We want a top model for the range: a propane infrared grill head with a hinged lid, for people who sear steaks on the patio. It's sold without a stand and lives outdoors. Figure on 2,000 a year. It's a premium product, so cost comes after how well it cooks and lasts. Left and right halves need separate heat, at least 5 kW each on high and half that or less on low. I want 550 x 320 mm of flat cooking surface and three cooking heights at least 30 mm apart, changed without tools. One half must take a 12 kg pan with a 100 mm base. Cooked food, up to 2 kg, needs a warm place under the lid that doesn't tip it out or block the grill when the lid opens.

The lid should lift with under 60 N, stay open by itself and also prop slightly ajar. Leave 45 mm for a gloved hand at the handle. Nobody should turn the gas on by brushing a control, and it should light from a button on one AA cell. With the lid shut, keep it within 750 wide, 700 deep and 500 high, and under 45 kg so two people can lift it.

It bolts to our post with four M6 bolts on 116 x 88 mm. The grease cup hangs 136 mm behind the post's centre; all grease must end up there. Gas comes at 2.74 kPa through a 3/8 inch SAE flare, 5/8-18. Our side shelves need 8 mm holes 60 mm above the mounting face, 131 in front of and 141 behind centre. They also hook on 4.76 mm pins 246 mm out from centre, at 243.5 forward and 63 up, and 181.5 forward and 77.5 up; the pins only steady them. We're a metalworking shop with a small welding crew. We can pay for a few dies where they save a lot of welding, not one for every part.

**Design reasoning**

## What the cooking asks for

Two halves with separate heat mean two burners and two valves. Each burner must give 5 kW from propane at 2.74 kPa, so the jet is the first number. The other load cases are:

- 12 kg (about 120 N) on a 100 mm base at mid-grid
- 2 kg at a front corner of the warming rack
- a 100 N pull on the handle
- ceramic at about 850 °C, about 4 cm from aluminium and within 10 cm of valves and a battery

## Four choices that set the layout

| Question | Chosen | Alternative | Why it loses |
|---|---|---|---|
| Body | Cast firebox and lid | Folded, welded sheet | Ledges, pedestals, tube rests and bosses become about 14 welded brackets a body, 28,000 a year for a small crew |
| Cooking height | Cranked grids, turned over or end for end | Grid on a lifting mechanism | It must raise a 3.5 kg grid and a 12 kg pan, in grease and heat |
| Warm food | Rack on a four-bar linkage | Rack fixed to the lid, or to the firebox | On the lid it tips 96°; on the firebox it covers 190 of the grid's 416 mm |
| Gas path | Valve outlet at 135° to its stem | Straight valve | On a 45° panel a straight valve aims the jet 45° down and needs an extra elbow |

## Burners that can grow

A 1.3 mm jet has 1.33 mm² of area. Propane at 2.74 kPa leaves at about 54 m/s, so 54 m/s × 1.33 mm² × 0.83 (discharge) × 95 MJ/m³ ≈ 5.7 kW. The jet blows into a 31.75 mm tube whose mouth stands outside the firebox, where it draws clean air. A baffle spreads the mixture in a 90 mm deep box below two ported ceramic tiles.

The frame over the tiles reaches about 600 °C while the box stays near 250 °C. Over the 307 mm from the electrode to the farthest screw, the frame grows 307 × (18×10⁻⁶ × 580 − 17×10⁻⁶ × 230) ≈ 2.0 mm more than the box. Fixed screws would buckle it, so it slides under shoulder screws in slots with 2.4 mm of travel, all pointing at the electrode. The screen is held along its middle only.

Each burner rests on its tube, which lies in a cast vee, and on a wide rear tab with one screw. A loose strap round the orifice keeps tube and jet in line. With the grid, the ignition lead and that screw off, the burner slides off its orifice and tilts out.

## Grids, ledges and grease

Rods are 7.94 mm at 17.1 mm pitch. The pan's base touches at least five, so each takes 24 N over a 406 mm span, from the front ledge's edge to the rod's rear end: 24 × 406 / 4 / 49.1 mm³ = 50 MPa. Sag is about 0.9 mm; a 6 mm rod would sag about 2.8 mm.

A 44 mm crank and three cast ledges give cooking faces about 57, 94 and 141 mm above the screen. The firebox floor falls 1° to a 12 mm drain at the rear. Every other floor opening stands in a collar or boss, and the radiation shield is closed over the post.

## Lid and rack

The handle is about 547 mm in front of the hinge, which keeps the lifting force low. The lid opens 96.5°, past its balance, and rests on its lugs. A swinging stop props it 11° ajar, about 105 mm at the handle.

The handle is 25.4 × 1.5 mm tube. At 100 N it sees 100 × 520 / 4 / 636 mm³ = 20 MPa.

Opening the lid carries the rack 177 mm rearward. It stays within about 6° of level, and four-fifths of the grid's depth is then open from above.

## A valve that needs a push

A spring holds the stem's cross pin in a notch of the cap. The knob must go in 2.2 mm of its 3 mm travel before it turns. At 2.1 N/mm, with 3.5 mm of preload, the full travel takes 7 to 14 N. The pin then lands on the body, so only the spring ever loads the taper plug.

High is at 90°. At 150° a 0.9 mm port takes over. In series with the jet it passes 1/√(1 + (1.33/0.64)²) = 0.43 of the flow, about 2.5 kW, or 2.3 kW after its own losses.

## Materials and processes at 2,000 a year

| Pieces | Material | Process | What it asks of the shape |
|---|---|---|---|
| Firebox, lid | Aluminium A380, black paint | Die cast, drilled, tapped | 5 and 6 mm walls, draft, ledges as steps of the wall |
| Valve cap | Aluminium A380 | Die cast, reamed | Pin track open to the pull |
| Burner box | Stainless 304, 0.91 | Laser blank, drawn in two stages | Rounded shoulders and corners |
| Shields, baffle, tab, frame, seam bar, panel and ends | Stainless 304, 0.91 to 1.52 | Laser cut, folded where bent | One 1.6 mm bend radius |
| Screen | Stainless 304, 0.91 | Turret punched | Webs wider than the sheet is thick |
| Grids, rack, links, lid stop | Stainless 304 rod and wire | Cut, bent; grids and rack resistance welded | Straight lengths at the welds |
| Handle, manifold, burner tube | Stainless 304 tube | Sawn, then bent or drilled | Stock diameters |
| Valve body | Brass CW617N | Forged, bored, lapped | Passages that drills can reach |
| Plug, stem, orifice | Brass C360 | Turned; plug lapped with its seat | Thread relief on the orifice |
| Knob; stop knob | PA6-GF30; bakelite | Moulded | Draft; knob cored from behind |

The main dies and moulds go to seven pieces: firebox, lid, valve cap, valve body, burner box and the two knobs.

Bought: tiles, gasket tape, electrodes, spark module, thermometer, pins, clips and fasteners.

## Building it from the inside out

1. Fit the lead bushes and radiation shield in the firebox.
2. Weld the manifold, screw on the complete valves, leak test, and bolt it to the front wall.
3. Fit the valve shield, then the panel with its label and spark module. Its upper screws go in from inside, which is easier before the burners are in. Push on the knobs.
4. Tilt each finished burner in, tube first, over its orifice; fit ground wire and rear screw.
5. Fit the lid stop, grids and rack links.
6. Hang the rack in the finished lid, pin the lid, join the rack to its links, and put in the cell.

## Check against the brief

- **Heat:** met by calculation, 5.7 kW high and about 2.3 kW low, each half separate.
- **Cooking surface:** met, 611 × 347 mm flat and clear of the crossbars in the worst position, with a 14 mm gap between the two grids' rods.
- **Heights:** met, steps of about 37 and 47 mm, no tools.
- **12 kg pan:** 50 MPa, a quarter of 304's cold yield. Not shown for hot rods, which soften and creep: before release their temperature must be measured under the pan and the stress held against 304's strength at that heat.
- **Warm food:** 2 kg at a front corner puts about 51 N on one link (120 MPa) and bends the wire under the front rods with 19.6 × 69 / 10.6 = 128 MPa. Both are below the 205 MPa or so at which 304 yields cold. Strength when hot, and the tilt of up to 6°, are to be tested with food.
- **Lid:** stays open and props ajar, met. Lifting force is estimated at 49 N, to be tested.
- **Hand room:** met, 54 mm from grip to lid skirt, the tightest place.
- **Size, lid shut:** met, 702 × 604 × 453 mm, measured over the lid stop's knob.
- **Mass:** estimated at 37 kg, to be weighed.
- **Post, gas inlet, grease cup, shelves:** met, to the given sizes.
- **All grease to the cup:** not met yet. Some air holes in the floor lie partly under holes in the radiation shield, so fat that runs along the shield could drip through them. Fat that runs down the front wall can also leave through the burner tubes' holes, behind the panel, or through an open 8 mm hole near the wall's left end, and fat on the side walls through the two match holes. Before release those shield holes must move clear of the air holes, with as much open area for air, the tubes' holes and the match holes must get drip guards on the inside, the 8 mm hole must be closed, and the run of the fat is then to be tested.
- **Accidental turning:** met, 2.2 mm push.
- **Ignition:** one AA cell, 4 mm spark gap; lighting to be tested.
- **Dies:** partly met. Those for the firebox, lid and burner box save welding; the valve bodies, valve caps and knobs need theirs for their shapes. Question to the buyer, to be answered before release: will you pay for these four, or should we buy valves and knobs complete and fit the panel to them?
- **Outdoor life:** to be tested. **Cost:** not costed.

Weak spots I accept or must watch:

- The AA cell may reach about 78 °C in long use, above what alkaline cells are normally rated for, and could leak or burst. Before release it must move with its spark module out of the heat behind the panel, to a place still to be worked out, at the cost of longer leads, and its temperature must be tested there. The model doesn't have these changes yet: it still has the cell and spark module behind the panel, the shield holes partly over the air holes, the open 8 mm hole in the front wall, and no drip guards at the burner tubes' holes or the match holes.
- The screen runs near 800 °C, close to the 870 °C or so where 304 scales in cycles. It will be a wear part, and its life is still unknown: it must be run through heating cycles before release, and be made of 310 instead if it scales too soon.
- The knob gives high and low, with little between. The low port is fixed, so there is no simple change to natural gas.
- The casting is thick under the front ledge and may be porous there. It holds no gas.
- The plug's shut-off relies on 3.4 mm of lapped seat, so every valve is leak tested.
- Tiles and gaskets take up damp and must dry in the preheat.

design.py (build123d, millimetres) builds the pieces and their assembly, and ends with product, the parts list, where each made piece names the folder of its shop programs. Its other words: bodies: what moves as one, the first standing still; joins: how the copies of a body hold; joints: a tree, each at 0 in the pose drawn; after: joints that move first; holds_by: the pair that keeps a setting, or hand, or load; stops: copies that meet at the end of a range; loops: pins that close a linkage; springs: their two ends; cables: drawn only; order: each copy with the way it comes from, and how far; show: about six seconds of the product at work; stands: false if it is held, hung or bolted down; mounted: what a wall, door or bench holds; along: threaded on before the wire is fixed; carries: the load of its use; yearly: how many are made in a year; spec: the ratings, loads, sizes and flows of such a product; turn: leaves its place by turning. Part 1 of 2:

FILE: design.py
"""Infrared gas grill head: cast firebox and lid, two ceramic burners, two push-and-turn plug valves."""
from functools import cache
from math import asin, atan2, cos, degrees, hypot, radians, sin, tan

from build123d import *


BASE = (Align.CENTER, Align.CENTER, Align.MIN)
TOP = (Align.CENTER, Align.CENTER, Align.MAX)
SIDES = (-1, 1)
THIN, SHEET, THICK, BEND_R = 0.91, 1.21, 1.52, 1.6  # stainless sheet of 20, 18 and 16 gauge
WALL, LID_WALL, DRAFT, ROOT_R = 5, 6, 2, 1.5  # firebox and lid

# Firebox
FLOOR_Z, CREASE_Z, LIP_Z, RIM_Z = 8, 184, 249, 318
CREASE_X, CREASE_REAR, FLOOR_FRONT, CORNER_R = 319.5, 210, -134, 11
FRONT_LEAN, SIDE_LEAN, REAR_LEAN = 18, (14.7, 2.7), (18, 7.5)  # below and above the crease
RIM_X, RIM_FRONT, RIM_REAR, RIM_H, LIP_H, LIP_INSIDE = 330, -228, 231, 19, 11, -219
STEP_Y, STEP_LEAN = -194, 25  # where the side rim climbs from the front lip
SPIT_Y, STOP_NOTCH_Y, NOTCH_W, NOTCH_Z = 23, -92.5, 19, 294
FRONT_LEDGE_Z, FRONT_LEDGE_Y, TAIL_LEDGE_Z = 232, (-205, -194), 239.5  # in the low position the grids' tails lie over the upper step
LOW_LEDGE_Z, LOW_LEDGE_Y, HIGH_LEDGE_Y, LEDGE_X = 186, 186, 202, 280  # rear ledges
PEDESTAL_Y, PEDESTAL_Z, PEDESTAL_W, BURNER_SCREW_Y = 138, 75, 130, 152
SADDLE_Y, SADDLE_Z, SADDLE_W, SADDLE_T = -117, 64, 38, 3  # a vee that carries and aims each burner's tube
BUTTRESS = [(60, 270, 279, -149, -135, 2), (LIP_Z - LIP_H, 253, 293, -224, -195, 2)]  # levels: z, left, right, front, rear, radius
BUTTRESS_CORE = [(95, 271.5, 277, -158, -145, 2), (218, 260, 286.5, -210, -185, 2), (TAIL_LEDGE_Z + 1, 258, 288, -217, -185, 2)]
RECESS_Y, RECESS_Z = 5, (40, 106)
AIR_HOLES = [(s * x, y) for s in SIDES for x, y in ((184, -85), (184, 85), (95, 0), (37, -85), (37, 85))]
SHIELD_BOSSES, SHIELD_Z = [(s * 125, t * 50) for s in SIDES for t in SIDES], 24
PAD, PAD_OPENING, DRAIN_Y = (116, 88), (88, 52), 136  # bolt pattern of the post, air way between the bolts, grease drain
DRAIN_Z, FLOOR_FALL, COLLAR_H, PAD_TOP = 3, 1, 5, 18  # the floor falls to the drain from the sides and the front; collars keep fat out of its other openings
HINGE_Y, HINGE_Z, LUG_X, LUG_T, PIN_D = 260, 308, 170, 7, 6.35

# Lid, drawn shut
LID_POSE, LID_OPEN = 20.5, 96.5
SKIRT_X, SKIRT_FRONT, SKIRT_REAR, FLANGE_T, LAP = 339.5, -236, 241, 7, 6
FACE_FOOT, FACE_LEAN, NOSE_X, NOSE_LEAN, NOSE_Z = -220, 22.7, 328, 12.5, 426
CHEEK_X, CHEEK_Y, CHEEK_LEAN, BACK_FOOT, BACK_LEAN = 327, -161, 20.7, 228, 33
EAVE_Z, CROWN_Z, EAVE_R, EDGE_R = 443.5, 450, 28, 11
RIBS, RIB_PITCH, RIB_H = 15, 37.2, 2.5
NAME_SIZE = (4 * RIB_PITCH + 3, 68)
VENT_Z = 348  # exhaust slot between the hinges
HANDLE_Z, HANDLE_X, HANDLE_OUT, HANDLE_R, HANDLE_D, HANDLE_WALL = 271, 260, 80, 76, 25.4, 1.5
INSERT_D, INSERT_L, WELD_CHAMFER = 22.225, 7, 2
GRIP_D, GRIP_BORE, GRIP_L = 30, 24, 148
GAUGE_Z, GAUGE_SIZE, GAUGE_PIVOT, GAUGE_STUD_X = 406, (66, 58, 10), -15, 18.5

# Grids, warming rack and lid stop, of bright drawn rod
# Each grid lies in three positions: as drawn, end for end (low, for searing) and turned over with its crank in front (high)
ROD_D, RODS, ROD_PITCH, GRID_X, GRID_FRONT, GRID_FALL = 7.938, 18, 17.1, 156.5, -204, 1.5
GRID_RUN, CRANK, GRID_TAIL = 369, (19, 44), 28
END_ROD_L, CROSS_L = 312, (RODS - 1) * ROD_PITCH + ROD_D  # the two cross rods stop at the outer rods, clear of the lid stop
SET_DOWN = 0.045  # crossing wires sink a tenth of their diameter into each other as they are welded
END_ROD, CROSS_RODS = (5, ROD_D - SET_DOWN), [(GRID_RUN - 18, SET_DOWN - ROD_D), (GRID_RUN + CRANK[0] + 10, CRANK[1] + SET_DOWN - ROD_D)]
WIRE_D, EYE_R = 4.76, 5.8
RACK_PIVOT, LINK_FOOT = (154, 367.5), (127, 271)  # in the shut lid, in the firebox
LINK_HEAD = (43, 389)  # with the lid ajar
RACK_RODS, RACK_ROD_D, RACK_PITCH, RACK_FIRST, RACK_X, HANGER_X = 9, 6.35, 23, 12, 296.5, (296, 287)  # hangers at the pivot and at the pin
LINK_X, LINK_SPLAY, PIVOT_X, RACK_PIN_X = 314, 20.5, 312, 301.5
PIVOT_CLIP_X, PIN_CLIP_X, CLIP_HOLE, BEARER_L = 301, 298, 1.8, 194
STOP_Y, STOP_Z, STOP_D, STOP_EYE, STOP_SWING = -160, 218, 6.35, 8.25, 60  # swung past upright, it props the lid ajar
STOP_POINTS = [(-STOP_EYE, 19, 0), (74, 94, 6), (74, 94, -22), (24, 94, -35)]  # its leg keeps outside the grids in their high position
STOP_RIB_X, STOP_RIB_Y = -308, -186.3  # the raised stop leans on this rib of the left wall
STOP_KNOB_R, STOP_KNOB_CONE = 9.5, 26
STOP_PITCH, STOP_THREAD, STOP_TAP_DRILL = 1.27, 16, 5.1  # 1/4-20 UNC in the knob
WASHER_T, SPACER_L, LOCK_T = 1.6, 7.14, {4: 0.5, 5: 0.6}

# Burners
BURNER_X, BURNER_Y, BURNER_Z, BURNER_SIZE, FRAME_W, STRIP_W = 141, 4, 139, (272, 284), 18, 24
PAN_SIZE, PAN_DEPTH, SEAT_SIZE, SEAT_R = (216, 228), 90, (246, 258), 12
TILE_T, GASKET_T, GASKET_SET, GASKET_LAP, SCREEN_T = 12.7, 3, 2, 11, THIN
SCREEN_SIZE, MESH_PITCH, MESH_HOLE, MESH_COUNT = (248, 260), (8, 7), (6, 10.5), (13, 35)
SCREW_PITCH, SCREW_EDGE, SCREW_HOLE, ELECTRODE_X, SPARK_GAP = 98, 5, 3.2, 40, 4
SLOT_D, GROWTH, SHOULDERS = 4.3, 2.4, (1.6, 2.5)  # frame and screen slide under the heads of shoulder screws as they heat
SEAM_W, SEAM_BAR, POST_D, POST_L = 4.4, (30, 14), 4.2, 18  # the bar under the seam between the tiles, and its threaded posts
SEAM_TONGUE = (23, 1.3)  # width and reach: each end of the bar runs on to the seat's rounded shoulder, where it is welded
GAS_Z, TUBE_D, TUBE_WALL, TUBE_Y, STRAP_Y = 72, 31.75, 0.9, (-166, 45), -180  # the tube's mouth and the jet stand outside the firebox
SEAT_DEPTH, TUBE_HOLE = TILE_T + 2 * GASKET_SET, TUBE_D + 0.4

# Control panel, valves, manifold
PANEL_X, PANEL_END_FLANGE = 246, 22
PANEL_LINE = [(-259.5, 44), (-259.5, 81.5), (-200.5, 140.5), (-211.5, 179), (-201.5, 189)]
CONTROL_UP, IGNITER_X, PANEL_HOLE, LABEL_T = 31, -209, 22.5, 0.5
SHELF_PINS, SHELF_PIN_D = [(-243.5, 63), (-181.5, 77.5)], 4.76
PANEL_SCREW_X, PANEL_SCREW_Z, PANEL_BOSS_Z, SHIELD_GAP = 234, (64, 152), 76, 8  # the lower screws go in from outside, the upper ones over the burners
LEAD_X, LEAD_Z, BUSH_D = 34, 62, 8
KNOB_D, KNOB_H, KNOB_SKIRT, KNOB_GAP, KNOB_WALL = 63, 33, 14, 10, 2
PORT_Z, ELBOW_Z, NOSE_L, INLET_L, EAR_X, BODY_BORE, PORT_THREAD = -14, -31, 21, 20, 14, 8.5, 11  # valve body
PIPE_D, PIPE_PITCH, PIPE_TAPER, PIPE_L = 9.728, 25.4 / 28, 1 / 16, 10  # ISO 7-1 pipe thread: a taper R 1/8 nipple in the valve's Rp 1/8 inlet
HAND_TIGHT, WRENCH_TIGHT, NIPPLE_THREAD = 4.5, 6.5, 7.5  # how deep the nipple goes in, and how far it is threaded
PLUG_D, PLUG_TAPER, PLUG_Z, COLLAR_Z, SPRING_Z = 12, 1 / 6, (-20, -2), 5.5, (-8, 1.2)
STEM_D, STEM_FLAT, STEM_TOP, FLAT_L, SOCKET_L, CLIP_T = 7.938, 2.5, 53.5, 12, 11, 0.3
CROSS_PIN_D, CROSS_PIN_HOLE, CROSS_PIN_Z = 3, 2.97, 4.5  # pushed in, the pin lands on the valve body, so that only the spring loads the plug
CAP_T, CAP_H, CAP_BORE, TRACK_R, LOCK_DEPTH = 3, 16.5, 8, 9, 2.2
PLUG_FILM, PLUG_BORE, SPRING_BORE, SLOT_W, SLOT_Z = 0.02, (4, 8.5), 8.2, 3.2, -0.8  # plug and seat are lapped together and run in a film of gas-cock grease
SPRING_D, SPRING_WIRE, SPRING_FREE = 7, 0.7, 12.7
PUSH, HIGH, LOW, JET_D = 3, 90, 150, 1.3
PLUG_PORTS = [(HIGH, 3.5), (LOW, 0.9)]
MANIFOLD_D, MANIFOLD_WALL, MANIFOLD_X, MANIFOLD_OFF, BRACKET_X, BRACKET_SCREWS = 19.05, 1.6, 158, 35, 71, (12, 16)  # a whole valve clears its bracket as it is screwed on


def lean(angle):
    return tan(radians(angle))


def side_x(z):
    return CREASE_X + (z - CREASE_Z) * lean(SIDE_LEAN[z > CREASE_Z])


def rear_y(z):
    return CREASE_REAR + (z - CREASE_Z) * lean(REAR_LEAN[z > CREASE_Z])


def front_y(z):
    return FLOOR_FRONT - (z - FLOOR_Z) * lean(FRONT_LEAN)


def floor_z(x, y):
    return DRAIN_Z + (abs(x) + DRAIN_Y - y) * lean(FLOOR_FALL)


def face_y(z):
    return FACE_FOOT + (z - LIP_Z - FLANGE_T) * lean(FACE_LEAN)


def on_front(x, z):
    """On the outside of the firebox's front wall, Z outward."""
    return Pos(x, front_y(z), z) * Rot(90 + FRONT_LEAN, 0, 0)


def on_face(x, z):
    """On the outside of the shut lid's front, Z outward."""
    return Pos(x, face_y(z), z) * Rot(90 - FACE_LEAN, 0, 0)


def on_panel(x):
    """On the panel's sloping face, in line with the controls."""
    return Pos(x, *PANEL_LINE[1]) * Rot(45, 0, 0) * Pos(0, CONTROL_UP, 0)


def along_x(x, y, z, way=1):
    return Pos(x, y, z) * Rot(0, 90 * way, 0)


def spot(place, *point):
    return tuple((place * Pos(*point)).position)


def axis(place, *way):
    return tuple(Vector(spot(place, *way)) - place.position)


FRONT_T, FACE_T = WALL * cos(radians(FRONT_LEAN)), LID_WALL * cos(radians(FACE_LEAN))
SIDE_T = WALL * cos(radians(SIDE_LEAN[1]))
FLIP = Rot(180, 0, 0)
LID = Pos(0, HINGE_Y, HINGE_Z) * Rot(-LID_POSE, 0, 0) * Pos(0, -HINGE_Y, -HINGE_Z)
GAUGE, HANDLE = LID * on_face(0, GAUGE_Z), LID * on_face(0, HANDLE_Z)
NAME_PAD = Pos(-5 * RIB_PITCH, -93, EAVE_Z) * Rot(3.4, 0, 0)
GRID = Pos(0, GRID_FRONT, FRONT_LEDGE_Z + ROD_D / 2 + (FRONT_LEDGE_Y[1] - GRID_FRONT) * lean(GRID_FALL)) * Rot(-GRID_FALL, 0, 0)
HIGH_LEDGE_Z = spot(GRID, 0, GRID_RUN + CRANK[0] + GRID_TAIL, CRANK[1] - ROD_D / 2)[2]
PIVOT = spot(LID, 0, *RACK_PIVOT)[1:]
RACK_ARM, LINK_L = (Vector(PIVOT) - Vector(LINK_HEAD)).length, (Vector(LINK_HEAD) - Vector(LINK_FOOT)).length
HANGER_L = hypot(RACK_ARM, HANGER_X[0] - HANGER_X[1])
RACK = Pos(0, *PIVOT) * Rot(degrees(atan2(PIVOT[1] - LINK_HEAD[1], PIVOT[0] - LINK_HEAD[0])), 0, 0)
LINK = Pos(0, *LINK_FOOT) * Rot(degrees(atan2(LINK_HEAD[1] - LINK_FOOT[1], LINK_HEAD[0] - LINK_FOOT[0])), 0, 0)
STOP_SEAT = Pos(-side_x(STOP_Z), STOP_Y, STOP_Z) * Rot(0, -SIDE_LEAN[1], 0) * Location(Plane.YZ)
STOP = STOP_SEAT * Pos(0, 0, SIDE_T + WASHER_T + SPACER_L / 2)
BURNERS = [Pos(s * BURNER_X, BURNER_Y, BURNER_Z) for s in SIDES]
VALVE_DEPTH = (on_panel(0).position.Z - GAS_Z) / sin(radians(45)) + ELBOW_Z
VALVES = [on_panel(s * BURNER_X) * Pos(0, 0, -VALVE_DEPTH) for s in SIDES]
NOSE = Pos(0, 0, ELBOW_Z) * Rot(-135, 0, 0)
INLET = Pos(0, 0, PORT_Z) * Rot(90, 0, 0)
BODY_PORTS = [  # mouth, bore and its length, tap drill, thread, its pitch and length
    (NOSE * Pos(0, 0, NOSE_L), 4.5, NOSE_L, 7, 8, 1, PORT_THREAD), (INLET * Pos(0, 0, INLET_L), 5, INLET_L - 2, 8.7, PIPE_D, PIPE_PITCH, PIPE_L)]
MANIFOLD = on_panel(0) * Pos(0, -MANIFOLD_OFF, PORT_Z - VALVE_DEPTH)
_, BRACKET_UP, BRACKET_REACH = (on_front(0, GAS_Z).inverse() * MANIFOLD).position
BRACKETS = [on_front(s * BRACKET_X, GAS_Z) * Pos(0, BRACKET_UP, 0) * Rot(0, 0, 90 - 90 * s) for s in SIDES]
BRACKET_HOLES = [b * Pos(-BRACKET_SCREWS[0], s * BRACKET_SCREWS[1], 0) for b in BRACKETS for s in SIDES]
LOW_PANEL_HOLES, HIGH_PANEL_HOLES = ([on_front(s * PANEL_SCREW_X, z) for s in SIDES] for z in PANEL_SCREW_Z)
IGNITER, LEADS = on_panel(IGNITER_X), [on_front(s * LEAD_X, LEAD_Z) for s in SIDES]
EDGE = (BURNER_SIZE[0] / 2 - SCREW_EDGE, BURNER_SIZE[1] / 2 - SCREW_EDGE)
FRAME_SCREWS = [p for s in SIDES for k in (-1, 0, 1) for p in ((s * EDGE[0], k * SCREW_PITCH), (k * SCREW_PITCH, s * EDGE[1]))]
POSTS = [(0, k * SCREW_PITCH) for k in (-1, 0, 1)]
ELECTRODE_HOLES = [(ELECTRODE_X + s * 10, -EDGE[1]) for s in SIDES]
FLANGE_HOLES = FRAME_SCREWS + ELECTRODE_HOLES
WINDOW = ((BURNER_SIZE[0] - STRIP_W) / 2 - FRAME_W, BURNER_SIZE[1] - 2 * FRAME_W)
WINDOW_X = (STRIP_W + WINDOW[0]) / 2

# Drilled holes: place on the surface with Z outward, diameter, depth, tapped
FLOOR_THREADS = [
    *[(Pos(x, y, SHIELD_Z), 6, 20, True) for x, y in SHIELD_BOSSES],
    *[(Pos(s * BURNER_X, BURNER_SCREW_Y, PEDESTAL_Z), 6, 15, True) for s in SIDES],
    *[(Pos(s * PAD[0] / 2, t * PAD[1] / 2, 0) * FLIP, 6, PAD_TOP + 3, True) for s in SIDES for t in SIDES],
]
FIREBOX_HOLES = [
    *[(Pos(s * BURNER_X, front_y(GAS_Z) - 8, GAS_Z) * Rot(90, 0, 0), 44, 22, False) for s in SIDES],  # burner tubes
    *[(place, BUSH_D + 0.5, 8, False) for place in LEADS],  # ignition leads
    *[(place, 5.5, 8, False) for place in BRACKET_HOLES + HIGH_PANEL_HOLES],
    *[(along_x(s * side_x(60), y, 60, s), 8, 9, False) for s in SIDES for y in (-131, 141)],  # side shelf bolts
    *[(along_x(s * side_x(RECESS_Z[0]), RECESS_Y, RECESS_Z[0] + 5, s), 18, 10, False) for s in SIDES],  # match holes
    *[(along_x(s * side_x(LINK_FOOT[1]), *LINK_FOOT, s), 5.4, 8, False) for s in SIDES],
    *[(along_x(s * (LUG_X + LUG_T / 2), HINGE_Y, HINGE_Z, s), 6.6, 11, False) for s in SIDES],
    (Pos(-280, -217, 219) * Rot(90, 0, 0), 8, 14, False),
    (STOP_SEAT * FLIP, 6.6, 8, False),
    *[(place, 5, 13, True) for place in LOW_PANEL_HOLES],
    *FLOOR_THREADS,
]
LID_HOLES = [
    *[(on_face(s * HANDLE_X, HANDLE_Z), 5.5, 8, False) for s in SIDES],
    *[(on_face(s * GAUGE_STUD_X, GAUGE_Z) * Pos(0, GAUGE_PIVOT, 0), 4.5, 8, False) for s in SIDES],
    (on_face(0, GAUGE_Z) * Pos(0, GAUGE_PIVOT, 0), 20, 8, False),
    *[(along_x(s * (PIVOT_X + 1), *RACK_PIVOT, s), 6.7, 10, False) for s in SIDES],
    *[(along_x(s * (LUG_X + 1.5 * LUG_T + 1), HINGE_Y, HINGE_Z, s), 6.7, 11, False) for s in SIDES],
]


def across(points, rounds=(), plane=Plane.YZ, half=420):
    """An outline extruded to both sides of its plane; rounds: (corner, radius)."""
    with BuildPart() as prism:
        with BuildSketch(plane) as outline:
            Polygon(*points, align=None)
            for corner, radius in rounds:
                fillet(outline.vertices().sort_by_distance(points[corner])[0], radius)
        extrude(amount=half, both=True)
    return prism.part


def tiers(*levels):
    """A tapered block through levels (z, left, right, front, rear, corner radius)."""
    with BuildPart() as block:
        for z, left, right, front, rear, radius in levels:
            with BuildSketch(Plane.XY.offset(z)), Locations(((left + right) / 2, (front + rear) / 2)):
                RectangleRounded(right - left, rear - front, radius)
        loft(ruled=True)
    return block.part


def rim_line(rise=0.0):
    """The stepped rim seen from the side, moved outward by rise."""
    foot = STEP_Y + rise * (lean(STEP_LEAN) - 1 / cos(radians(STEP_LEAN)))
    return [(-330, LIP_Z + rise), (foot, LIP_Z + rise), (foot + (RIM_Z - LIP_Z) * lean(STEP_LEAN), RIM_Z + rise), (360, RIM_Z + rise)]


def beyond_rim(z, rise=0.0):
    """All between the rim and the level z."""
    return across([*rim_line(rise), (360, z), (-330, z)], [(1, 10 - rise), (2, 10 + rise)])


def hinge_lug(outline, rounds, x, parting):
    """A plate that is thickest at the parting line."""
    section = [(x + s * (LUG_T / 2 - abs(z) * lean(1.2)), parting + s * z) for s in SIDES for z in (-70, 0, 70)]
    return across(outline, rounds) & across(section, plane=Plane.XZ)


def notch(y, z, width, up=1):
    """A round-ended notch through one side, open upward or downward."""
    flare = 40 * lean(DRAFT)
    corners = [(y - width / 2, z), (y + width / 2, z), (y + width / 2 + flare, z + 40 * up), (y - width / 2 - flare, z + 40 * up)]
    return across(corners, [(k, 8 if up > 0 else 4) for k in (0, 1)], half=20)


def drilled(casting, holes):
    with BuildPart() as piece:
        add(casting)
        for place, d, depth, _ in holes:
            with Locations(place):
                Hole(d / 2, depth)
    return piece.part

def tub(inset):
    """The firebox's outside (inset 0) or the room in it. Ledges, pedestals and recesses are steps of the wall."""
    def level(z, front=None):
        return z, inset - side_x(z), side_x(z) - inset, front or front_y(z) + inset, rear_y(z) - inset, CORNER_R - inset

    def step(top, left, right, front, rear):
        flare = top * lean(DRAFT)
        block = tiers((0, left - flare, right + flare, front - flare, rear + flare, 3 + inset + flare), (top, left, right, front, rear, 3 + inset))
        return block.fillet(ROOT_R, block.edges().group_by(Axis.Z)[-1])

    back, wing = WALL - inset, 400 * lean(FLOOR_FALL)
    floor = across([(-400, 400), (-400, wing), (0, 0), (400, wing), (400, 400)], [(2, 400 - inset)], Plane.XZ)
    with BuildPart() as body:
        add(tiers(level(0), level(CREASE_Z), level(FRONT_LEDGE_Z if inset else RIM_Z)))
        add(Pos(0, DRAIN_Y, DRAIN_Z + inset) * Rot(-FLOOR_FALL, 0, 0) * floor, mode=Mode.INTERSECT)
        fillet([e for e in body.edges() if e.center().Z < 20 and abs((e % 0.5).Z) < 0.5 and (abs(e.center().X) > 200 or abs(e.center().Y) > 100)], 9 - inset)
        if inset:
            wall_y, edge_y = FRONT_LEDGE_Y
            add(across([(-240, FRONT_LEDGE_Z), (edge_y, FRONT_LEDGE_Z), (edge_y + 50 * lean(DRAFT), FRONT_LEDGE_Z - 50), (-240, FRONT_LEDGE_Z - 50)], half=270), mode=Mode.SUBTRACT)
            add(tiers(*[(z, -340, STOP_RIB_X + d, STOP_RIB_Y - 3.5 - d, STOP_RIB_Y + d, 1 + d) for z, d in ((FRONT_LEDGE_Z - 90, 90 * lean(1.2)), (FRONT_LEDGE_Z, 0))]), mode=Mode.SUBTRACT)
            add(tiers(level(FRONT_LEDGE_Z, wall_y), level(TAIL_LEDGE_Z, wall_y - 0.5)))
            add(tiers(level(TAIL_LEDGE_Z, LIP_INSIDE + 0.5), level(LIP_Z + 1, LIP_INSIDE)))
            add(tiers(level(LIP_Z + 1, LIP_INSIDE), level(RIM_Z + 1, LIP_INSIDE - 5)))
            add([step(PANEL_BOSS_Z, s * PANEL_SCREW_X - 9, s * PANEL_SCREW_X + 9, -180, front_y(PANEL_BOSS_Z) + 13) for s in SIDES], mode=Mode.SUBTRACT)  # bosses for the lower panel screws
        for top, face in ((HIGH_LEDGE_Z, HIGH_LEDGE_Y), (LOW_LEDGE_Z, LOW_LEDGE_Y)):
            add(step(top - back, back - LEDGE_X + (top - LOW_LEDGE_Z) / 10, LEDGE_X - back - (top - LOW_LEDGE_Z) / 10, face + back, 260), mode=Mode.SUBTRACT)
        buttress = tiers(*(BUTTRESS_CORE if inset else BUTTRESS))
        pedestal = step(PEDESTAL_Z - back, BURNER_X - PEDESTAL_W / 2 + back, BURNER_X + PEDESTAL_W / 2 - back, PEDESTAL_Y + back, 200)
        low, high = RECESS_Z
        x = side_x(low) - inset
        recess = tiers((low - 20, x - 20 * lean(DRAFT), 330, RECESS_Y - 26 - inset, RECESS_Y + 26 + inset, 2 + inset),
                       (high + inset, x + (high - low) * lean(DRAFT), 320, RECESS_Y - 15 - inset, RECESS_Y + 15 + inset, 2 + inset))
        add([buttress, buttress.mirror(Plane.YZ)])
        add([pedestal, pedestal.mirror(Plane.YZ), recess, recess.mirror(Plane.YZ)], mode=Mode.SUBTRACT)
    return body.part


@cache
def firebox_outside():
    """The firebox as a full block, up to its parting line."""
    under = LIP_Z - LIP_H
    with BuildPart() as band:
        add(across([(-240, under), (STEP_Y + 12, under), (STEP_Y + 41, RIM_Z - RIM_H), (240, RIM_Z - RIM_H), (240, RIM_Z), (-240, RIM_Z)], [(1, 14), (2, 8)]))
        with Locations(along_x(RIM_X - 10, SPIT_Y, NOTCH_Z + 10), along_x(10 - RIM_X, STOP_NOTCH_Y, NOTCH_Z + 10)):
            Cylinder(23, 30)
        shrink = 90 * lean(SIDE_LEAN[1])
        add(tiers((RIM_Z - 90, shrink - RIM_X, RIM_X - shrink, RIM_FRONT + shrink, RIM_REAR - shrink, 8), (RIM_Z, -RIM_X, RIM_X, RIM_FRONT, RIM_REAR, 10)), mode=Mode.INTERSECT)
    with BuildPart() as block:
        add(tub(0))
        add(band.part)
        fillet([e for e in block.edges(Select.NEW) if e.center().Y > STEP_Y + 14 and e.center().Z < RIM_Z - 1], ROOT_R)
        add(tiers(*[(z, 0.5 - side_x(z), side_x(z) - 0.5, y, -180, 9) for z, y in ((under - 13, front_y(under - 13) + 1), (under + 0.5, LIP_INSIDE - 4.5))]))  # under the front ledge
        for s in SIDES:
            add(hinge_lug([(212, RIM_Z), (HINGE_Y + 11, RIM_Z), (HINGE_Y + 10, HINGE_Z - 10), (212, 262)], [(2, 10)], s * LUG_X, RIM_Z))
        with BuildSketch():  # pad for the post, and drain
            RectangleRounded(PAD_OPENING[0] + 2 * WALL, PAD_OPENING[1] + 2 * WALL, 8 + WALL)
        extrude(amount=FLOOR_Z, taper=-DRAFT)
        with GridLocations(*PAD, 2, 2):
            Cone(6, 6.5, FLOOR_Z + 1, align=BASE)
        with Locations((0, DRAIN_Y)):
            Cone(9, 9.3, DRAIN_Z + 2, align=BASE)
        with Locations([(s * BURNER_X, BURNER_SCREW_Y, PEDESTAL_Z - WALL) for s in SIDES]):
            Cone(6, 6.5, 7, align=TOP)
        add(beyond_rim(400), mode=Mode.SUBTRACT)
    return block.part


def saddle():
    """A rib with a vee in which the mixing tube lies at the height of the jet."""
    root, tip = floor_z(BURNER_X, SADDLE_Y) + 2, GAS_Z - TUBE_D / 2 / cos(radians(45))
    rib = tiers(*[(z, -SADDLE_W / 2 - d, SADDLE_W / 2 + d, -SADDLE_T / 2 - d, SADDLE_T / 2 + d, 1 + d) for z, d in ((root, (SADDLE_Z - root) * lean(1.2)), (SADDLE_Z, 0))])
    return rib - across([(0, tip), (30, tip + 30), (-30, tip + 30)], [(0, 6)], Plane.XZ)


@cache
def firebox_casting():
    with BuildPart() as casting:
        add(firebox_outside())
        add(tub(WALL), mode=Mode.SUBTRACT)
        add([Pos(s * BURNER_X, SADDLE_Y) * saddle() for s in SIDES])
        with Locations([(x, y, SHIELD_Z) for x, y in SHIELD_BOSSES]):
            Cone(6.6, 6, SHIELD_Z - FLOOR_Z - 3, align=TOP)
        with Locations([(x, y, floor_z(x, y) + WALL + COLLAR_H) for x, y in AIR_HOLES]):
            Cone(18, 17.4, COLLAR_H + 2, align=TOP)
            Cone(13.6, 14.4, COLLAR_H + WALL + 2, align=TOP, mode=Mode.SUBTRACT)
        with BuildSketch(Plane.XY.offset(PAD_TOP)):
            RectangleRounded(PAD_OPENING[0] + 2 * WALL, PAD_OPENING[1] + 2 * WALL, 8 + WALL)
        extrude(amount=FLOOR_Z - PAD_TOP, taper=-DRAFT)
        with Locations((0, 0, PAD_TOP)), GridLocations(*PAD, 2, 2):
            Cone(6.5, 6, PAD_TOP - FLOOR_Z - 1, align=TOP)
        with Locations([(*tuple(place.position)[:2], max(place.position.Z, PAD_TOP)) for place, *_ in FLOOR_THREADS]):  # cored for the tap drill
            Cone(1.6, 2.2, PAD_TOP, align=TOP, mode=Mode.SUBTRACT)
        with Locations((0, DRAIN_Y)):
            Cone(6, 6.7, FLOOR_Z + WALL, align=BASE, mode=Mode.SUBTRACT)
        with BuildSketch():
            RectangleRounded(*PAD_OPENING, 8)
        extrude(amount=PAD_TOP, taper=-3, mode=Mode.SUBTRACT)
        for x, y in ((RIM_X, SPIT_Y), (-RIM_X, SPIT_Y), (-RIM_X, STOP_NOTCH_Y)):
            add(Pos(x, 0, 0) * notch(y, NOTCH_Z, NOTCH_W - 1), mode=Mode.SUBTRACT)
    return casting.part


def make_firebox():
    return drilled(firebox_casting(), FIREBOX_HOLES)


def roof_line(inset, foot):
    """The lid's front, arch and back seen from the side, from the level foot."""
    def back_y(z):
        return BACK_FOOT - 1.1 * inset - (z - RIM_Z - FLANGE_T) * lean(BACK_LEAN)

    eave = EAVE_Z - inset
    front, back = (face_y(eave) + inset, eave), (back_y(eave), eave)
    with BuildLine() as line:
        Line((face_y(foot) + inset, foot), front)
        ThreePointArc(front, ((front[0] + back[0]) / 2, CROWN_Z - inset), back)
        Line(back, (back_y(RIM_Z - 8), RIM_Z - 8))
    roof = line.wire()
    return roof.fillet_2d(EAVE_R - inset, roof.vertices().sort_by(Axis.Y)[-2:])


def hood(inset):
    """The lid above its skirt: its outside (inset 0) or the room in it."""
    def sides(x, z, angle):
        return across([(s * (x - inset - (h - z) * lean(angle)), h) for s in SIDES for h in (230, 470)[::s]], plane=Plane.XZ)

    seat, foot = RIM_Z + FLANGE_T, RIM_Z - 8
    with BuildPart() as dome:
        with BuildSketch(Plane.YZ):
            with BuildLine():
                roof = roof_line(inset, foot)
                add(roof)
                Line(roof @ 0, roof @ 1)
            make_face()
        extrude(amount=400, both=True)
        add(sides(CHEEK_X, seat, CHEEK_LEAN), mode=Mode.INTERSECT)
        fillet([e for e in dome.edges() if abs(e.center().X) > 100 and e.center().Z > foot + 1], EDGE_R - inset)
        cheek = [(CHEEK_Y + inset + (z - seat) * lean(FACE_LEAN), z) for z in (300, NOSE_Z - 2)]
        add(across([*cheek, (-260, NOSE_Z - 2), (-260, 300)]), mode=Mode.SUBTRACT)
    with BuildPart() as nose:
        low = LIP_Z + 1 - 2 * inset
        add(across([(face_y(low) + inset, low), (face_y(NOSE_Z) + inset, NOSE_Z), (-112, NOSE_Z), (-112, low)]))
        add(sides(NOSE_X, LIP_Z + FLANGE_T, NOSE_LEAN), mode=Mode.INTERSECT)
        fillet([e for e in nose.edges() if e.center().Y < -160 and low + 1 < e.center().Z < NOSE_Z - 1], EDGE_R - inset)
    return dome.part + nose.part


def lid_ribs():
    roof = Plane.YZ * roof_line(0, LIP_Z + FLANGE_T - 2)
    with BuildPart() as rib:
        with BuildSketch(on_face(0, LIP_Z + FLANGE_T - 2) * Rot(90, 0, 0)) as section:
            Polygon((-6, -1), (6, -1), (2.7, 0.3), (1.4, RIB_H), (-1.4, RIB_H), (-2.7, 0.3), align=None)
            fillet(section.vertices().group_by(Axis.Y)[1], 1)
        sweep(path=roof)

    def run_out(z, down_to):
        return across([(face_y(z) + 30 * lean(DRAFT), z + 30), (face_y(z) - (z - down_to) * lean(DRAFT), down_to), (-260, down_to), (-260, z + 30)])

    ribs = [rib.part] * RIBS
    ribs[0] = ribs[-1] = rib.part - run_out(HANDLE_Z + 16, 240)
    ribs[RIBS // 2] = rib.part - run_out(GAUGE_Z + 26, GAUGE_Z - 37)
    return [Pos((k - RIBS // 2) * RIB_PITCH, 0, 0) * r for k, r in enumerate(ribs)]


@cache
def lid_outside():
    """The lid as a full block, down to its parting line."""
    low, shrink = LIP_Z - LAP, 100 * lean(1)
    with BuildPart() as skirt:
        add(tiers((low, -SKIRT_X, SKIRT_X, SKIRT_FRONT, SKIRT_REAR, 14), (low + 100, shrink - SKIRT_X, SKIRT_X - shrink, SKIRT_FRONT + shrink, SKIRT_REAR - shrink, 14 - shrink)))
        add(beyond_rim(400, FLANGE_T), mode=Mode.SUBTRACT)
        fillet(skirt.faces().sort_by(Axis.Z)[-1].edges().sort_by(Axis.Y)[-1], 3)
    with BuildPart() as block:
        add(hood(0))
        add(skirt.part)
        fillet(block.edges(Select.NEW), ROOT_R)
        add(lid_ribs())
        with BuildSketch(NAME_PAD):  # left blank
            Rectangle(*NAME_SIZE)
        extrude(amount=7.5, taper=30)
        with BuildSketch(NAME_PAD * Pos(0, 0, 7.5)):
            Rectangle(NAME_SIZE[0] - 17, NAME_SIZE[1] - 19)
        extrude(amount=-1, taper=30, mode=Mode.SUBTRACT)
        add(beyond_rim(200, -LAP), mode=Mode.SUBTRACT)
        edge = RIM_Z - LAP  # each lug's toe meets the firebox when the lid is wide open
        lug = [(200, 358), (232, edge), (HINGE_Y - 12, edge), (HINGE_Y - 11, HINGE_Z - 9), (HINGE_Y + 38, HINGE_Z - 38), (HINGE_Y + 41, edge), (HINGE_Y + 39, edge + 7), (212, 358)]
        add([hinge_lug(lug, [(3, 10), (4, 6)], s * (LUG_X + LUG_T + 1), edge) for s in SIDES])
    return block.part


@cache
def lid_casting():
    flare = 90 * lean(1.2)
    x, front, rear = RIM_X + 2.5, RIM_FRONT - 1, RIM_REAR + 2.5
    seat = tiers((RIM_Z - 89, -x - flare, x + flare, front - flare, rear + flare, 9), (RIM_Z + 1, -x, x, front, rear, 8))
    with BuildPart() as casting:
        add(lid_outside())
        add([hood(LID_WALL), seat - beyond_rim(400)], mode=Mode.SUBTRACT)
        with BuildSketch(NAME_PAD * Pos(0, 0, -5)):  # cored out under the name pad
            Rectangle(NAME_SIZE[0] - 9, NAME_SIZE[1] - 10)
        extrude(amount=6, taper=30, mode=Mode.SUBTRACT)
        vent = LUG_X + LUG_T / 2 + 0.7
        add(across([(-vent, 300), (vent, 300), (vent - 2, VENT_Z), (2 - vent, VENT_Z)], plane=Plane.XZ.offset(-225), half=40), mode=Mode.SUBTRACT)
        add(Pos(-SKIRT_X, 0, 0) * notch(STOP_NOTCH_Y - 8, RIM_Z - 0.5, 56, -1), mode=Mode.SUBTRACT)  # clears the lid stop
    return casting.part


def make_lid():
    return drilled(lid_casting(), LID_HOLES)


def swept(path, d, wall=0):
    with BuildPart() as wire:
        with BuildSketch(Plane(path @ 0, z_dir=path % 0)):
            Circle(d / 2)
            if wall:
                Circle(d / 2 - wall, mode=Mode.SUBTRACT)
        sweep(path=path)
    return wire.part


def eye(start, heading, centre, angle=270):
    """Three points of a wire's end that curls about centre."""
    out = Vector(start) - Vector(centre)
    ahead = Vector(heading).normalized() * out.length
    return [Vector(centre) + out * cos(radians(a)) + ahead * sin(radians(a)) for a in (0, angle / 2, angle)]


def bar(d, length, bore=0, align=Align.CENTER):
    """A round bar, tube or ring along Z."""
    with BuildPart() as piece:
        Cylinder(d / 2, length, align=(Align.CENTER, Align.CENTER, align))
        if bore:
            Hole(bore / 2)
    return piece.part


def turned(*profile):
    """A profile of (radius, z), revolved about Z."""
    with BuildPart() as piece:
        with BuildSketch(Plane.XZ):
            Polygon(*profile, align=None)
        revolve(axis=Axis.Z)
    return piece.part


def folded(points, t, width, plane=Plane.YZ):
    """Sheet that lies to the right of a line of bends, extruded to both sides of its plane."""
    points = [Vector(p) for p in points]
    ways = [(b - a).normalized() for a, b in zip(points, points[1:])]
    normals = [Vector(w.Y, -w.X) for w in (ways[0], *ways, ways[-1])]
    inner = [p + (a + b) * (t / (1 + a.dot(b))) for p, a, b in zip(points, normals, normals[1:])]
    rounds = []
    for k in range(1, len(points) - 1):
        right = ways[k - 1].cross(ways[k]).Z < 0
        rounds += [(k, BEND_R + t * right), (-1 - k, BEND_R + t * (not right))]
    return across(points + inner[::-1], rounds, plane, width / 2)


def handle_path():
    return FilletPolyline((-HANDLE_X, 0, 0), (-HANDLE_X, 0, HANDLE_OUT), (HANDLE_X, 0, HANDLE_OUT), (HANDLE_X, 0, 0), radius=HANDLE_R).wire()


def make_handle():
    return swept(handle_path(), HANDLE_D, HANDLE_WALL)


def make_handle_insert():
    r = INSERT_D / 2
    return turned((2.5, 0), (r - WELD_CHAMFER, 0), (r, WELD_CHAMFER), (r, INSERT_L), (2.5, INSERT_L))


def make_grip():
    return bar(GRIP_D, GRIP_L, GRIP_BORE)


def grid_rod_path():
    y, z = CRANK
    return FilletPolyline((0, 0, 0), (0, GRID_RUN, 0), (0, GRID_RUN + y, z), (0, GRID_RUN + y + GRID_TAIL, z), radius=12).wire()


def make_grid_rod():
    return swept(grid_rod_path(), ROD_D)


def make_end_rod():
    return bar(ROD_D, END_ROD_L)


def make_cross_rod():
    return bar(ROD_D, CROSS_L)


def make_rack_rod():
    return bar(RACK_ROD_D, 2 * RACK_X)


def make_rack_bearer():
    return bar(WIRE_D, BEARER_L)


def hanger_path():
    rear, front = (0, 0, EYE_R), (0, -HANGER_L, EYE_R)
    with BuildLine() as path:
        ThreePointArc(*eye(rear, (0, 1, 0), (0, 0, 0))[::-1])
        Line(rear, front)
        ThreePointArc(*eye(front, (0, -1, 0), (0, -HANGER_L, 0)))
    return path.wire()


def make_rack_hanger():
    return swept(hanger_path(), WIRE_D)


def cross_drilled(half, clip):
    with BuildPart() as pin:
        Cylinder(PIN_D / 2, 2 * half)
        with Locations([along_x(0, 0, s * clip) for s in SIDES]):
            Hole(CLIP_HOLE / 2)
    return pin.part


def make_rack_pivot():
    return cross_drilled(PIVOT_X, PIVOT_CLIP_X)


def make_rack_pin():
    return cross_drilled(RACK_PIN_X, PIN_CLIP_X)


def link_path():
    centre = Vector(-LINK_SPLAY, LINK_L, 0)
    off = asin(EYE_R / centre.length)
    start = (centre * cos(off) + Vector(0, 0, centre.length * sin(off))) * cos(off)
    with BuildLine() as path:
        FilletPolyline((20, 0, 0), (0, 0, 0), start, radius=EYE_R)
        ThreePointArc(*eye(start, start, centre))
    return path.wire()


def make_rack_link():
    return swept(link_path(), WIRE_D)


def stop_path():
    with BuildLine() as path:
        ThreePointArc(*eye((-STOP_EYE, 0, 0), (0, -1, 0), (0, 0, 0))[::-1])
        FilletPolyline((-STOP_EYE, 0, 0), *STOP_POINTS, radius=STOP_EYE)
    return path.wire()


def make_lid_stop():
    return swept(stop_path(), STOP_D)


STOP_END = STOP * Location(Plane(stop_path() @ 1, z_dir=stop_path() % 1))


def stop_knob_moulding():
    with BuildPart() as knob:
        Cone(6, STOP_KNOB_R, STOP_KNOB_CONE, align=BASE)
        with Locations((0, 0, STOP_KNOB_CONE)):
            Sphere(STOP_KNOB_R, arc_size1=0, align=BASE)
        Cone(2.2, 1.9, STOP_THREAD, align=BASE, mode=Mode.SUBTRACT)
    return knob.part


def make_stop_knob():
    with BuildPart() as knob:
        add(stop_knob_moulding())
        with Locations(FLIP):
            add([drill_hole(STOP_TAP_DRILL, STOP_THREAD + 4), bar(STOP_D, STOP_THREAD + 2, align=Align.MAX)], mode=Mode.SUBTRACT)
    return knob.part


def pan(t):
    """All above the burner box's inner face (t = 0) or its outer face."""
    with BuildPart() as form:
        with Locations((0, 0, -t)):
            Box(540, 540, 20, align=BASE)
        for (x, y), radius, depth in ((SEAT_SIZE, SEAT_R, SEAT_DEPTH), (PAN_SIZE, 25, PAN_DEPTH)):
            with BuildSketch():
                RectangleRounded(x + 2 * t, y + 2 * t, radius + t)
            extrude(amount=-depth - t)
        for z, size, radius in ((0, SEAT_SIZE, 3.6 - t), (SEAT_DEPTH, SEAT_SIZE, 2.8 + t), (SEAT_DEPTH, PAN_SIZE, 4.6 - t), (PAN_DEPTH, PAN_SIZE, 5 + t)):
            fillet(form.edges().sort_by_distance((size[0] / 2 + t, 0, -z - t)).filter_by(Axis.Y)[0], radius)
    return form.part


def make_burner_box():
    with BuildPart() as box:
        add(pan(THIN))
        add(pan(0), mode=Mode.SUBTRACT)
        with BuildSketch():
            RectangleRounded(*BURNER_SIZE, 2)
            with Locations(FLANGE_HOLES):
                Circle(SCREW_HOLE / 2, mode=Mode.SUBTRACT)
        extrude(amount=-100, mode=Mode.INTERSECT)
        with Locations(Pos(0, -PAN_SIZE[1] / 2, GAS_Z - BURNER_Z) * Rot(90, 0, 0)):
            Hole(TUBE_HOLE / 2, 5)
    return box.part

def make_mixing_tube():
    return bar(TUBE_D, TUBE_Y[1] - TUBE_Y[0], TUBE_D - 2 * TUBE_WALL, Align.MIN)


def make_jet_strap():  # slips loosely over the orifice and leaves the tube's mouth open to the air
    x = TUBE_D / 2
    with BuildPart() as strap:
        add(folded([(-x, 28), (-x, THICK), (x, THICK), (x, 28)], THICK, 16, Plane.XZ))
        Hole(4.4, 3)
    return strap.part


def make_baffle():
    with BuildPart() as baffle:
        add(folded([(0, 48), (0, THIN), (20, THIN)], THIN, 68))
        with Locations(Pos(0, 0, 28) * Rot(90, 0, 0)), GridLocations(12, 12, 5, 3):
            Hole(2.5, 3)
    return baffle.part


def make_burner_tab():  # nearly as wide as its pedestal, so that the burner can't roll
    screw = BURNER_SCREW_Y - BURNER_Y - PAN_SIZE[1] / 2 - THIN
    with BuildPart() as tab:
        add(folded([(THICK, 26), (THICK, THICK), (screw + 7, THICK)], THICK, PEDESTAL_W - 14))
        with BuildSketch(), Locations((0, screw)):
            SlotOverall(12, 6.6)
        extrude(amount=THICK, mode=Mode.SUBTRACT)
    return tab.part


def make_seam_bar():  # its ends are welded gas-tight and dressed flush with the tiles' seat
    x, z = SEAM_BAR[0] / 2, SHEET - SEAM_BAR[1]
    with BuildPart() as seam_bar:
        add(folded([(-x, z), (-x, SHEET), (x, SHEET), (x, z)], SHEET, PAN_SIZE[1] - 0.2, Plane.XZ))
        Box(SEAM_TONGUE[0], PAN_SIZE[1] + 2 * SEAM_TONGUE[1], SHEET, align=BASE)
        with Locations(POSTS):
            Hole(POST_D / 2, 3)
    return seam_bar.part


def perforated(plate, hole, places, t):
    plate, hole = plate.face(), hole.wire()
    holes = plate.inner_wires() + [hole.moved(Pos(*p)) for p in places]
    return Part([Solid.extrude(Face(plate.outer_wire(), holes), (0, 0, t))])


def half_seat(inset):
    with BuildSketch() as half:
        RectangleRounded(SEAT_SIZE[0] - 2 * inset, SEAT_SIZE[1] - 2 * inset, SEAT_R - inset)
        split(bisect_by=Plane.YZ.offset(SEAM_W / 2 + inset))
    return half.sketch


def make_tile():  # the fired plaque has thousands of 1.3 ports, too fine for the flame to pass back
    return perforated(half_seat(GASKET_SET), Circle(1.5), [(20 + 10 * i, 10 * j) for i in range(9) for j in range(-10, 11)], TILE_T)


def mesh_hole():
    x, y = MESH_HOLE[0] / 2, MESH_HOLE[1] / 2
    return [(x, 0), (0, y), (-x, 0), (0, -y)]


def mesh_corner(side):
    return side * WINDOW_X - (MESH_COUNT[0] - 0.5) * MESH_PITCH[0] / 2, -(MESH_COUNT[1] - 1) * MESH_PITCH[1] / 2


def make_screen():
    places = [(x + (i + j % 2 / 2) * MESH_PITCH[0], y + j * MESH_PITCH[1]) for x, y in map(mesh_corner, SIDES) for i in range(MESH_COUNT[0]) for j in range(MESH_COUNT[1])]
    with BuildSketch() as outline:  # held along its middle only, and free at its edges
        Rectangle(*SCREEN_SIZE)
        Circle(SLOT_D / 2, mode=Mode.SUBTRACT)
        with Locations(POSTS[::2]):
            SlotCenterToCenter(2 * GROWTH, SLOT_D, rotation=90, mode=Mode.SUBTRACT)
    return perforated(outline.sketch, Polygon(*mesh_hole(), align=None), places, SCREEN_T)


def make_burner_frame():
    with BuildPart() as frame:
        with BuildSketch():
            RectangleRounded(*BURNER_SIZE, 1.5)
            with GridLocations(2 * WINDOW_X, 0, 2, 1):
                RectangleRounded(*WINDOW, 2, mode=Mode.SUBTRACT)
            with Locations(ELECTRODE_HOLES):
                Circle(SCREW_HOLE / 2, mode=Mode.SUBTRACT)
            for x, y in FRAME_SCREWS + POSTS:  # each slot points at the electrode, whose screws are the frame's one fixed place
                with Locations(Pos(x, y) * Rot(0, 0, degrees(atan2(-EDGE[1] - y, ELECTRODE_X - x))) * Pos(GROWTH / 2, 0)):
                    SlotCenterToCenter(GROWTH, SLOT_D, mode=Mode.SUBTRACT)
        extrude(amount=THICK)
    return frame.part


def make_radiation_shield():
    with BuildPart() as shield:
        add(folded([(-108, 11), (-98, THIN), (98, THIN), (108, 11)], THIN, 410))
        with BuildSketch():
            with Locations(SHIELD_BOSSES):
                Circle(3.5)
            with GridLocations(234, 0, 2, 1):
                Circle(12)
                with GridLocations(100, 44, 2, 4):
                    Circle(12)
            with GridLocations(0, 140, 1, 2):  # closed over the post; fat drops to the floor before and behind it
                RectangleRounded(16, 36, 2)
        extrude(amount=THIN, mode=Mode.SUBTRACT)
    return shield.part


def make_valve_shield():
    foot, jog = PANEL_X - PANEL_END_FLANGE - 4, SHIELD_GAP
    rise = [(z - PANEL_SCREW_Z[0]) / cos(radians(FRONT_LEAN)) for z in PANEL_SCREW_Z]
    with BuildPart() as shield:
        line = [(1 - PANEL_X, THIN), (-foot, THIN), (jog - foot, jog + THIN), (foot - jog, jog + THIN), (foot, THIN), (PANEL_X - 1, THIN)]
        add(folded(line, THIN, rise[1] + 28, Plane.XZ.offset(-rise[1] / 2)))
        with BuildSketch(), Locations((0, -40)):  # notches that just clear the leads, the brackets and the burner tubes
            RectangleRounded(2 * BRACKET_X, 100, 4)
            with GridLocations(2 * BRACKET_X - 22, 0, 2, 1):
                RectangleRounded(34, 184, 4)
            with GridLocations(2 * BURNER_X, 0, 2, 1):
                RectangleRounded(44, 144, 16)
        extrude(amount=20, mode=Mode.SUBTRACT)
        with Locations([(s * PANEL_SCREW_X, y) for s in SIDES for y in rise]):
            Hole(3.3, 3)
    return shield.part


def make_control_panel():
    with BuildPart() as panel:
        add(folded(PANEL_LINE, SHEET, 2 * PANEL_X))
        with Locations([on_panel(x) for x in (IGNITER_X, -BURNER_X, BURNER_X)]):
            Hole(PANEL_HOLE / 2, 3)
    return panel.part


def make_panel_end_right():
    top, bottom = PANEL_SCREW_Z[1] + 14, PANEL_LINE[0][1]
    flange = Plane(on_front(0, (top + bottom) / 2 + 2) * Pos(0, 0, THIN) * Rot(90, 0, 0))
    edge = THIN + BEND_R + SHEET
    back = [(front_y(z) - edge / cos(radians(FRONT_LEAN)), z) for z in (PANEL_LINE[-1][1] - 2, bottom)]
    with BuildPart() as end:
        add(across([*PANEL_LINE[:-1], (PANEL_LINE[-1][0] - 2, back[0][1]), *back], [(1, BEND_R + SHEET), (3, BEND_R + SHEET)], Plane.YZ.offset(PANEL_X - SHEET / 2), SHEET / 2))
        add(make_control_panel(), mode=Mode.SUBTRACT)
        add(end.solids().sort_by(SortBy.VOLUME)[-1], mode=Mode.REPLACE)
        add(folded([(PANEL_X - PANEL_END_FLANGE, SHEET), (PANEL_X - SHEET, SHEET), (PANEL_X - SHEET, 10)], SHEET, top - bottom - 4, flange))
        for place, d in ((LOW_PANEL_HOLES[1], 6), (HIGH_PANEL_HOLES[1], 6.4)):
            with Locations(place):
                Hole(d / 2, 4)
        with Locations([along_x(PANEL_X, y, z) for y, z in SHELF_PINS]):
            Hole(SHELF_PIN_D / 2 + 0.15, 3)
    return end.part


def make_panel_end_left():
    return make_panel_end_right().mirror(Plane.YZ)


def shelf_pin_profile():
    r = SHELF_PIN_D / 2
    return [(0, -2.5), (r, -2.5), (r, 0), (4.2, 0), (4.2, 2.2), (r, 2.2), (r, 14.5), (0, 14.5)]


def make_shelf_pin():
    return turned(*shelf_pin_profile())


def make_label():
    slope = (Vector(PANEL_LINE[2]) - Vector(PANEL_LINE[1])).length
    with BuildPart() as label:
        with BuildSketch():
            with Locations((0, slope / 2 - CONTROL_UP)):
                RectangleRounded(2 * PANEL_X - 8, slope - 8, 7)
            with Locations([(x, 0) for x in (IGNITER_X, -BURNER_X, BURNER_X)]):
                Circle(PANEL_HOLE / 2, mode=Mode.SUBTRACT)
        extrude(amount=LABEL_T)
    return label.part


def knob_form(inset):
    """The knob's outside (inset 0) or the room in it: a conical skirt under a bar grip."""
    r, skirt, top = KNOB_D / 2 - inset, KNOB_SKIRT - inset, KNOB_H - inset
    section = [(40, 0), (40, skirt), (12 - inset, skirt), (9.5 - inset, top)]
    with BuildPart() as form:
        Cone(r, r - 6.5, KNOB_H + 1, align=BASE)
        add(across(section + [(-x, z) for x, z in section[::-1]], [(2, 7 + inset), (5, 7 + inset), (3, 3 - inset), (4, 3 - inset)], Plane.XZ), mode=Mode.INTERSECT)
        if not inset:
            fillet([e for e in form.faces().filter_by(GeomType.CONE).edges() if e.center().Z > KNOB_SKIRT - 1], 1.8)
            with PolarLocations(r, 2, 90 - HIGH, HIGH, endpoint=True), Locations((0, 0, 3)):  # ticks for high and off
                add(tiers((0, -1.4, 2, -2.5, 2.5, 0.5), (6, -1.3, 2, -2.7, 2.7, 0.5)), mode=Mode.SUBTRACT)
    return form.part


def d_section(on_round, on_flat):
    """The flatted stem's section, grown by so much."""
    with BuildSketch() as section:
        Circle(STEM_D / 2 + on_round)
        split(bisect_by=Plane.XZ.offset(STEM_FLAT + on_flat), keep=Keep.BOTTOM)
    return section.sketch


def make_knob():
    floor, socket = STEM_TOP - VALVE_DEPTH - KNOB_GAP, CLIP_T - 0.04
    with BuildPart() as knob:
        add(knob_form(0))
        add(knob_form(KNOB_WALL), mode=Mode.SUBTRACT)
        with Locations((0, 0, floor - SOCKET_L)):  # hub with a socket for the clip
            Cone(6.1, 6.3, KNOB_H - floor + SOCKET_L - 1, align=BASE)
        with BuildSketch(Plane.XY.offset(floor - SOCKET_L)):
            add(d_section(*[socket + SOCKET_L * lean(0.55)] * 2))
        extrude(amount=SOCKET_L, taper=0.55, mode=Mode.SUBTRACT)
    return knob.part


def valve_flange():
    with BuildSketch() as flange:
        Polygon((EAR_X + 8, 0), (0, 12.5), (-EAR_X - 8, 0), (0, -12.5), align=None)
        fillet(flange.vertices().sort_by(Axis.X)[::3], 3.9)
        fillet(flange.vertices().filter_by(lambda v: abs(v.X) < 0.1), 10.8)
    return flange.sketch


def seat_r(z):
    return PLUG_D / 2 + (z - PLUG_Z[1]) * PLUG_TAPER / 2


@cache
def valve_forging():
    with BuildPart() as forging:
        with BuildSketch(Plane.XY.offset(-9)):
            add(valve_flange())
        extrude(amount=12)
        add(across([(-20, -5.5), (0, -7), (20, -5.5), (20, 0.6), (0, 2), (-20, 0.6)], plane=Plane.XZ), mode=Mode.INTERSECT)
        Cylinder(9, -ELBOW_Z, align=TOP)
        with Locations((0, 0, ELBOW_Z)):
            Sphere(9)
        for place, r, length in ((NOSE, 6.5, NOSE_L), (INLET, 7.5, INLET_L)):
            with Locations(place):
                add(bar(2 * r, length + 1, align=Align.MIN) & across([(-10, 0), (10, 0), (10, length - 0.8), (0, length), (-10, length - 0.8)], plane=Plane.XZ))
    return forging.part


def drill_hole(d, depth):
    """The room that a twist drill leaves, down from z = 0."""
    return turned((0, 1), (d / 2, 1), (d / 2, -depth), (0, -depth - 0.3 * d))


def make_valve_body():
    with BuildPart() as body:
        add(valve_forging())
        split(bisect_by=Plane.XY, keep=Keep.BOTTOM)
        low = PLUG_Z[0] - 1
        add([turned((0, 0), (seat_r(0), 0), (seat_r(low), low), (0, low)), drill_hole(BODY_BORE, -ELBOW_Z)], mode=Mode.SUBTRACT)
        for place, bore, length, core, d, _, depth in BODY_PORTS:
            with Locations(place):
                add([drill_hole(bore, length), drill_hole(core, depth + 1.6), bar(d, depth, align=Align.MAX)], mode=Mode.SUBTRACT)
        with GridLocations(2 * EAR_X, 0, 2, 1):
            Hole(1.5, 9)
    return body.part


def plug_port(angle):
    """Where a port lies that faces the inlet once the knob is turned by angle."""
    return Rot(0, 0, -angle) * INLET * Pos(0, 0, seat_r(PORT_Z))


def make_valve_plug():
    low, high = PLUG_Z
    with BuildPart() as plug:
        add(turned((0, low), (seat_r(low) - PLUG_FILM, low), (PLUG_D / 2 - PLUG_FILM, high), (PLUG_D / 2 - PLUG_FILM, COLLAR_Z), (0, COLLAR_Z)))
        with Locations((0, 0, SPRING_Z[0])):
            Cylinder(SPRING_BORE / 2, 20, align=BASE, mode=Mode.SUBTRACT)
        with Locations(Pos(0, 0, low) * FLIP):
            add(drill_hole(*PLUG_BORE), mode=Mode.SUBTRACT)
        for angle, d in PLUG_PORTS:
            with Locations(plug_port(angle)):
                Hole(d / 2, 4.2)
        with Locations((0, 5, SLOT_Z)):  # drive slot
            Box(SLOT_W, 6, 10, align=BASE, mode=Mode.SUBTRACT)
    return plug.part
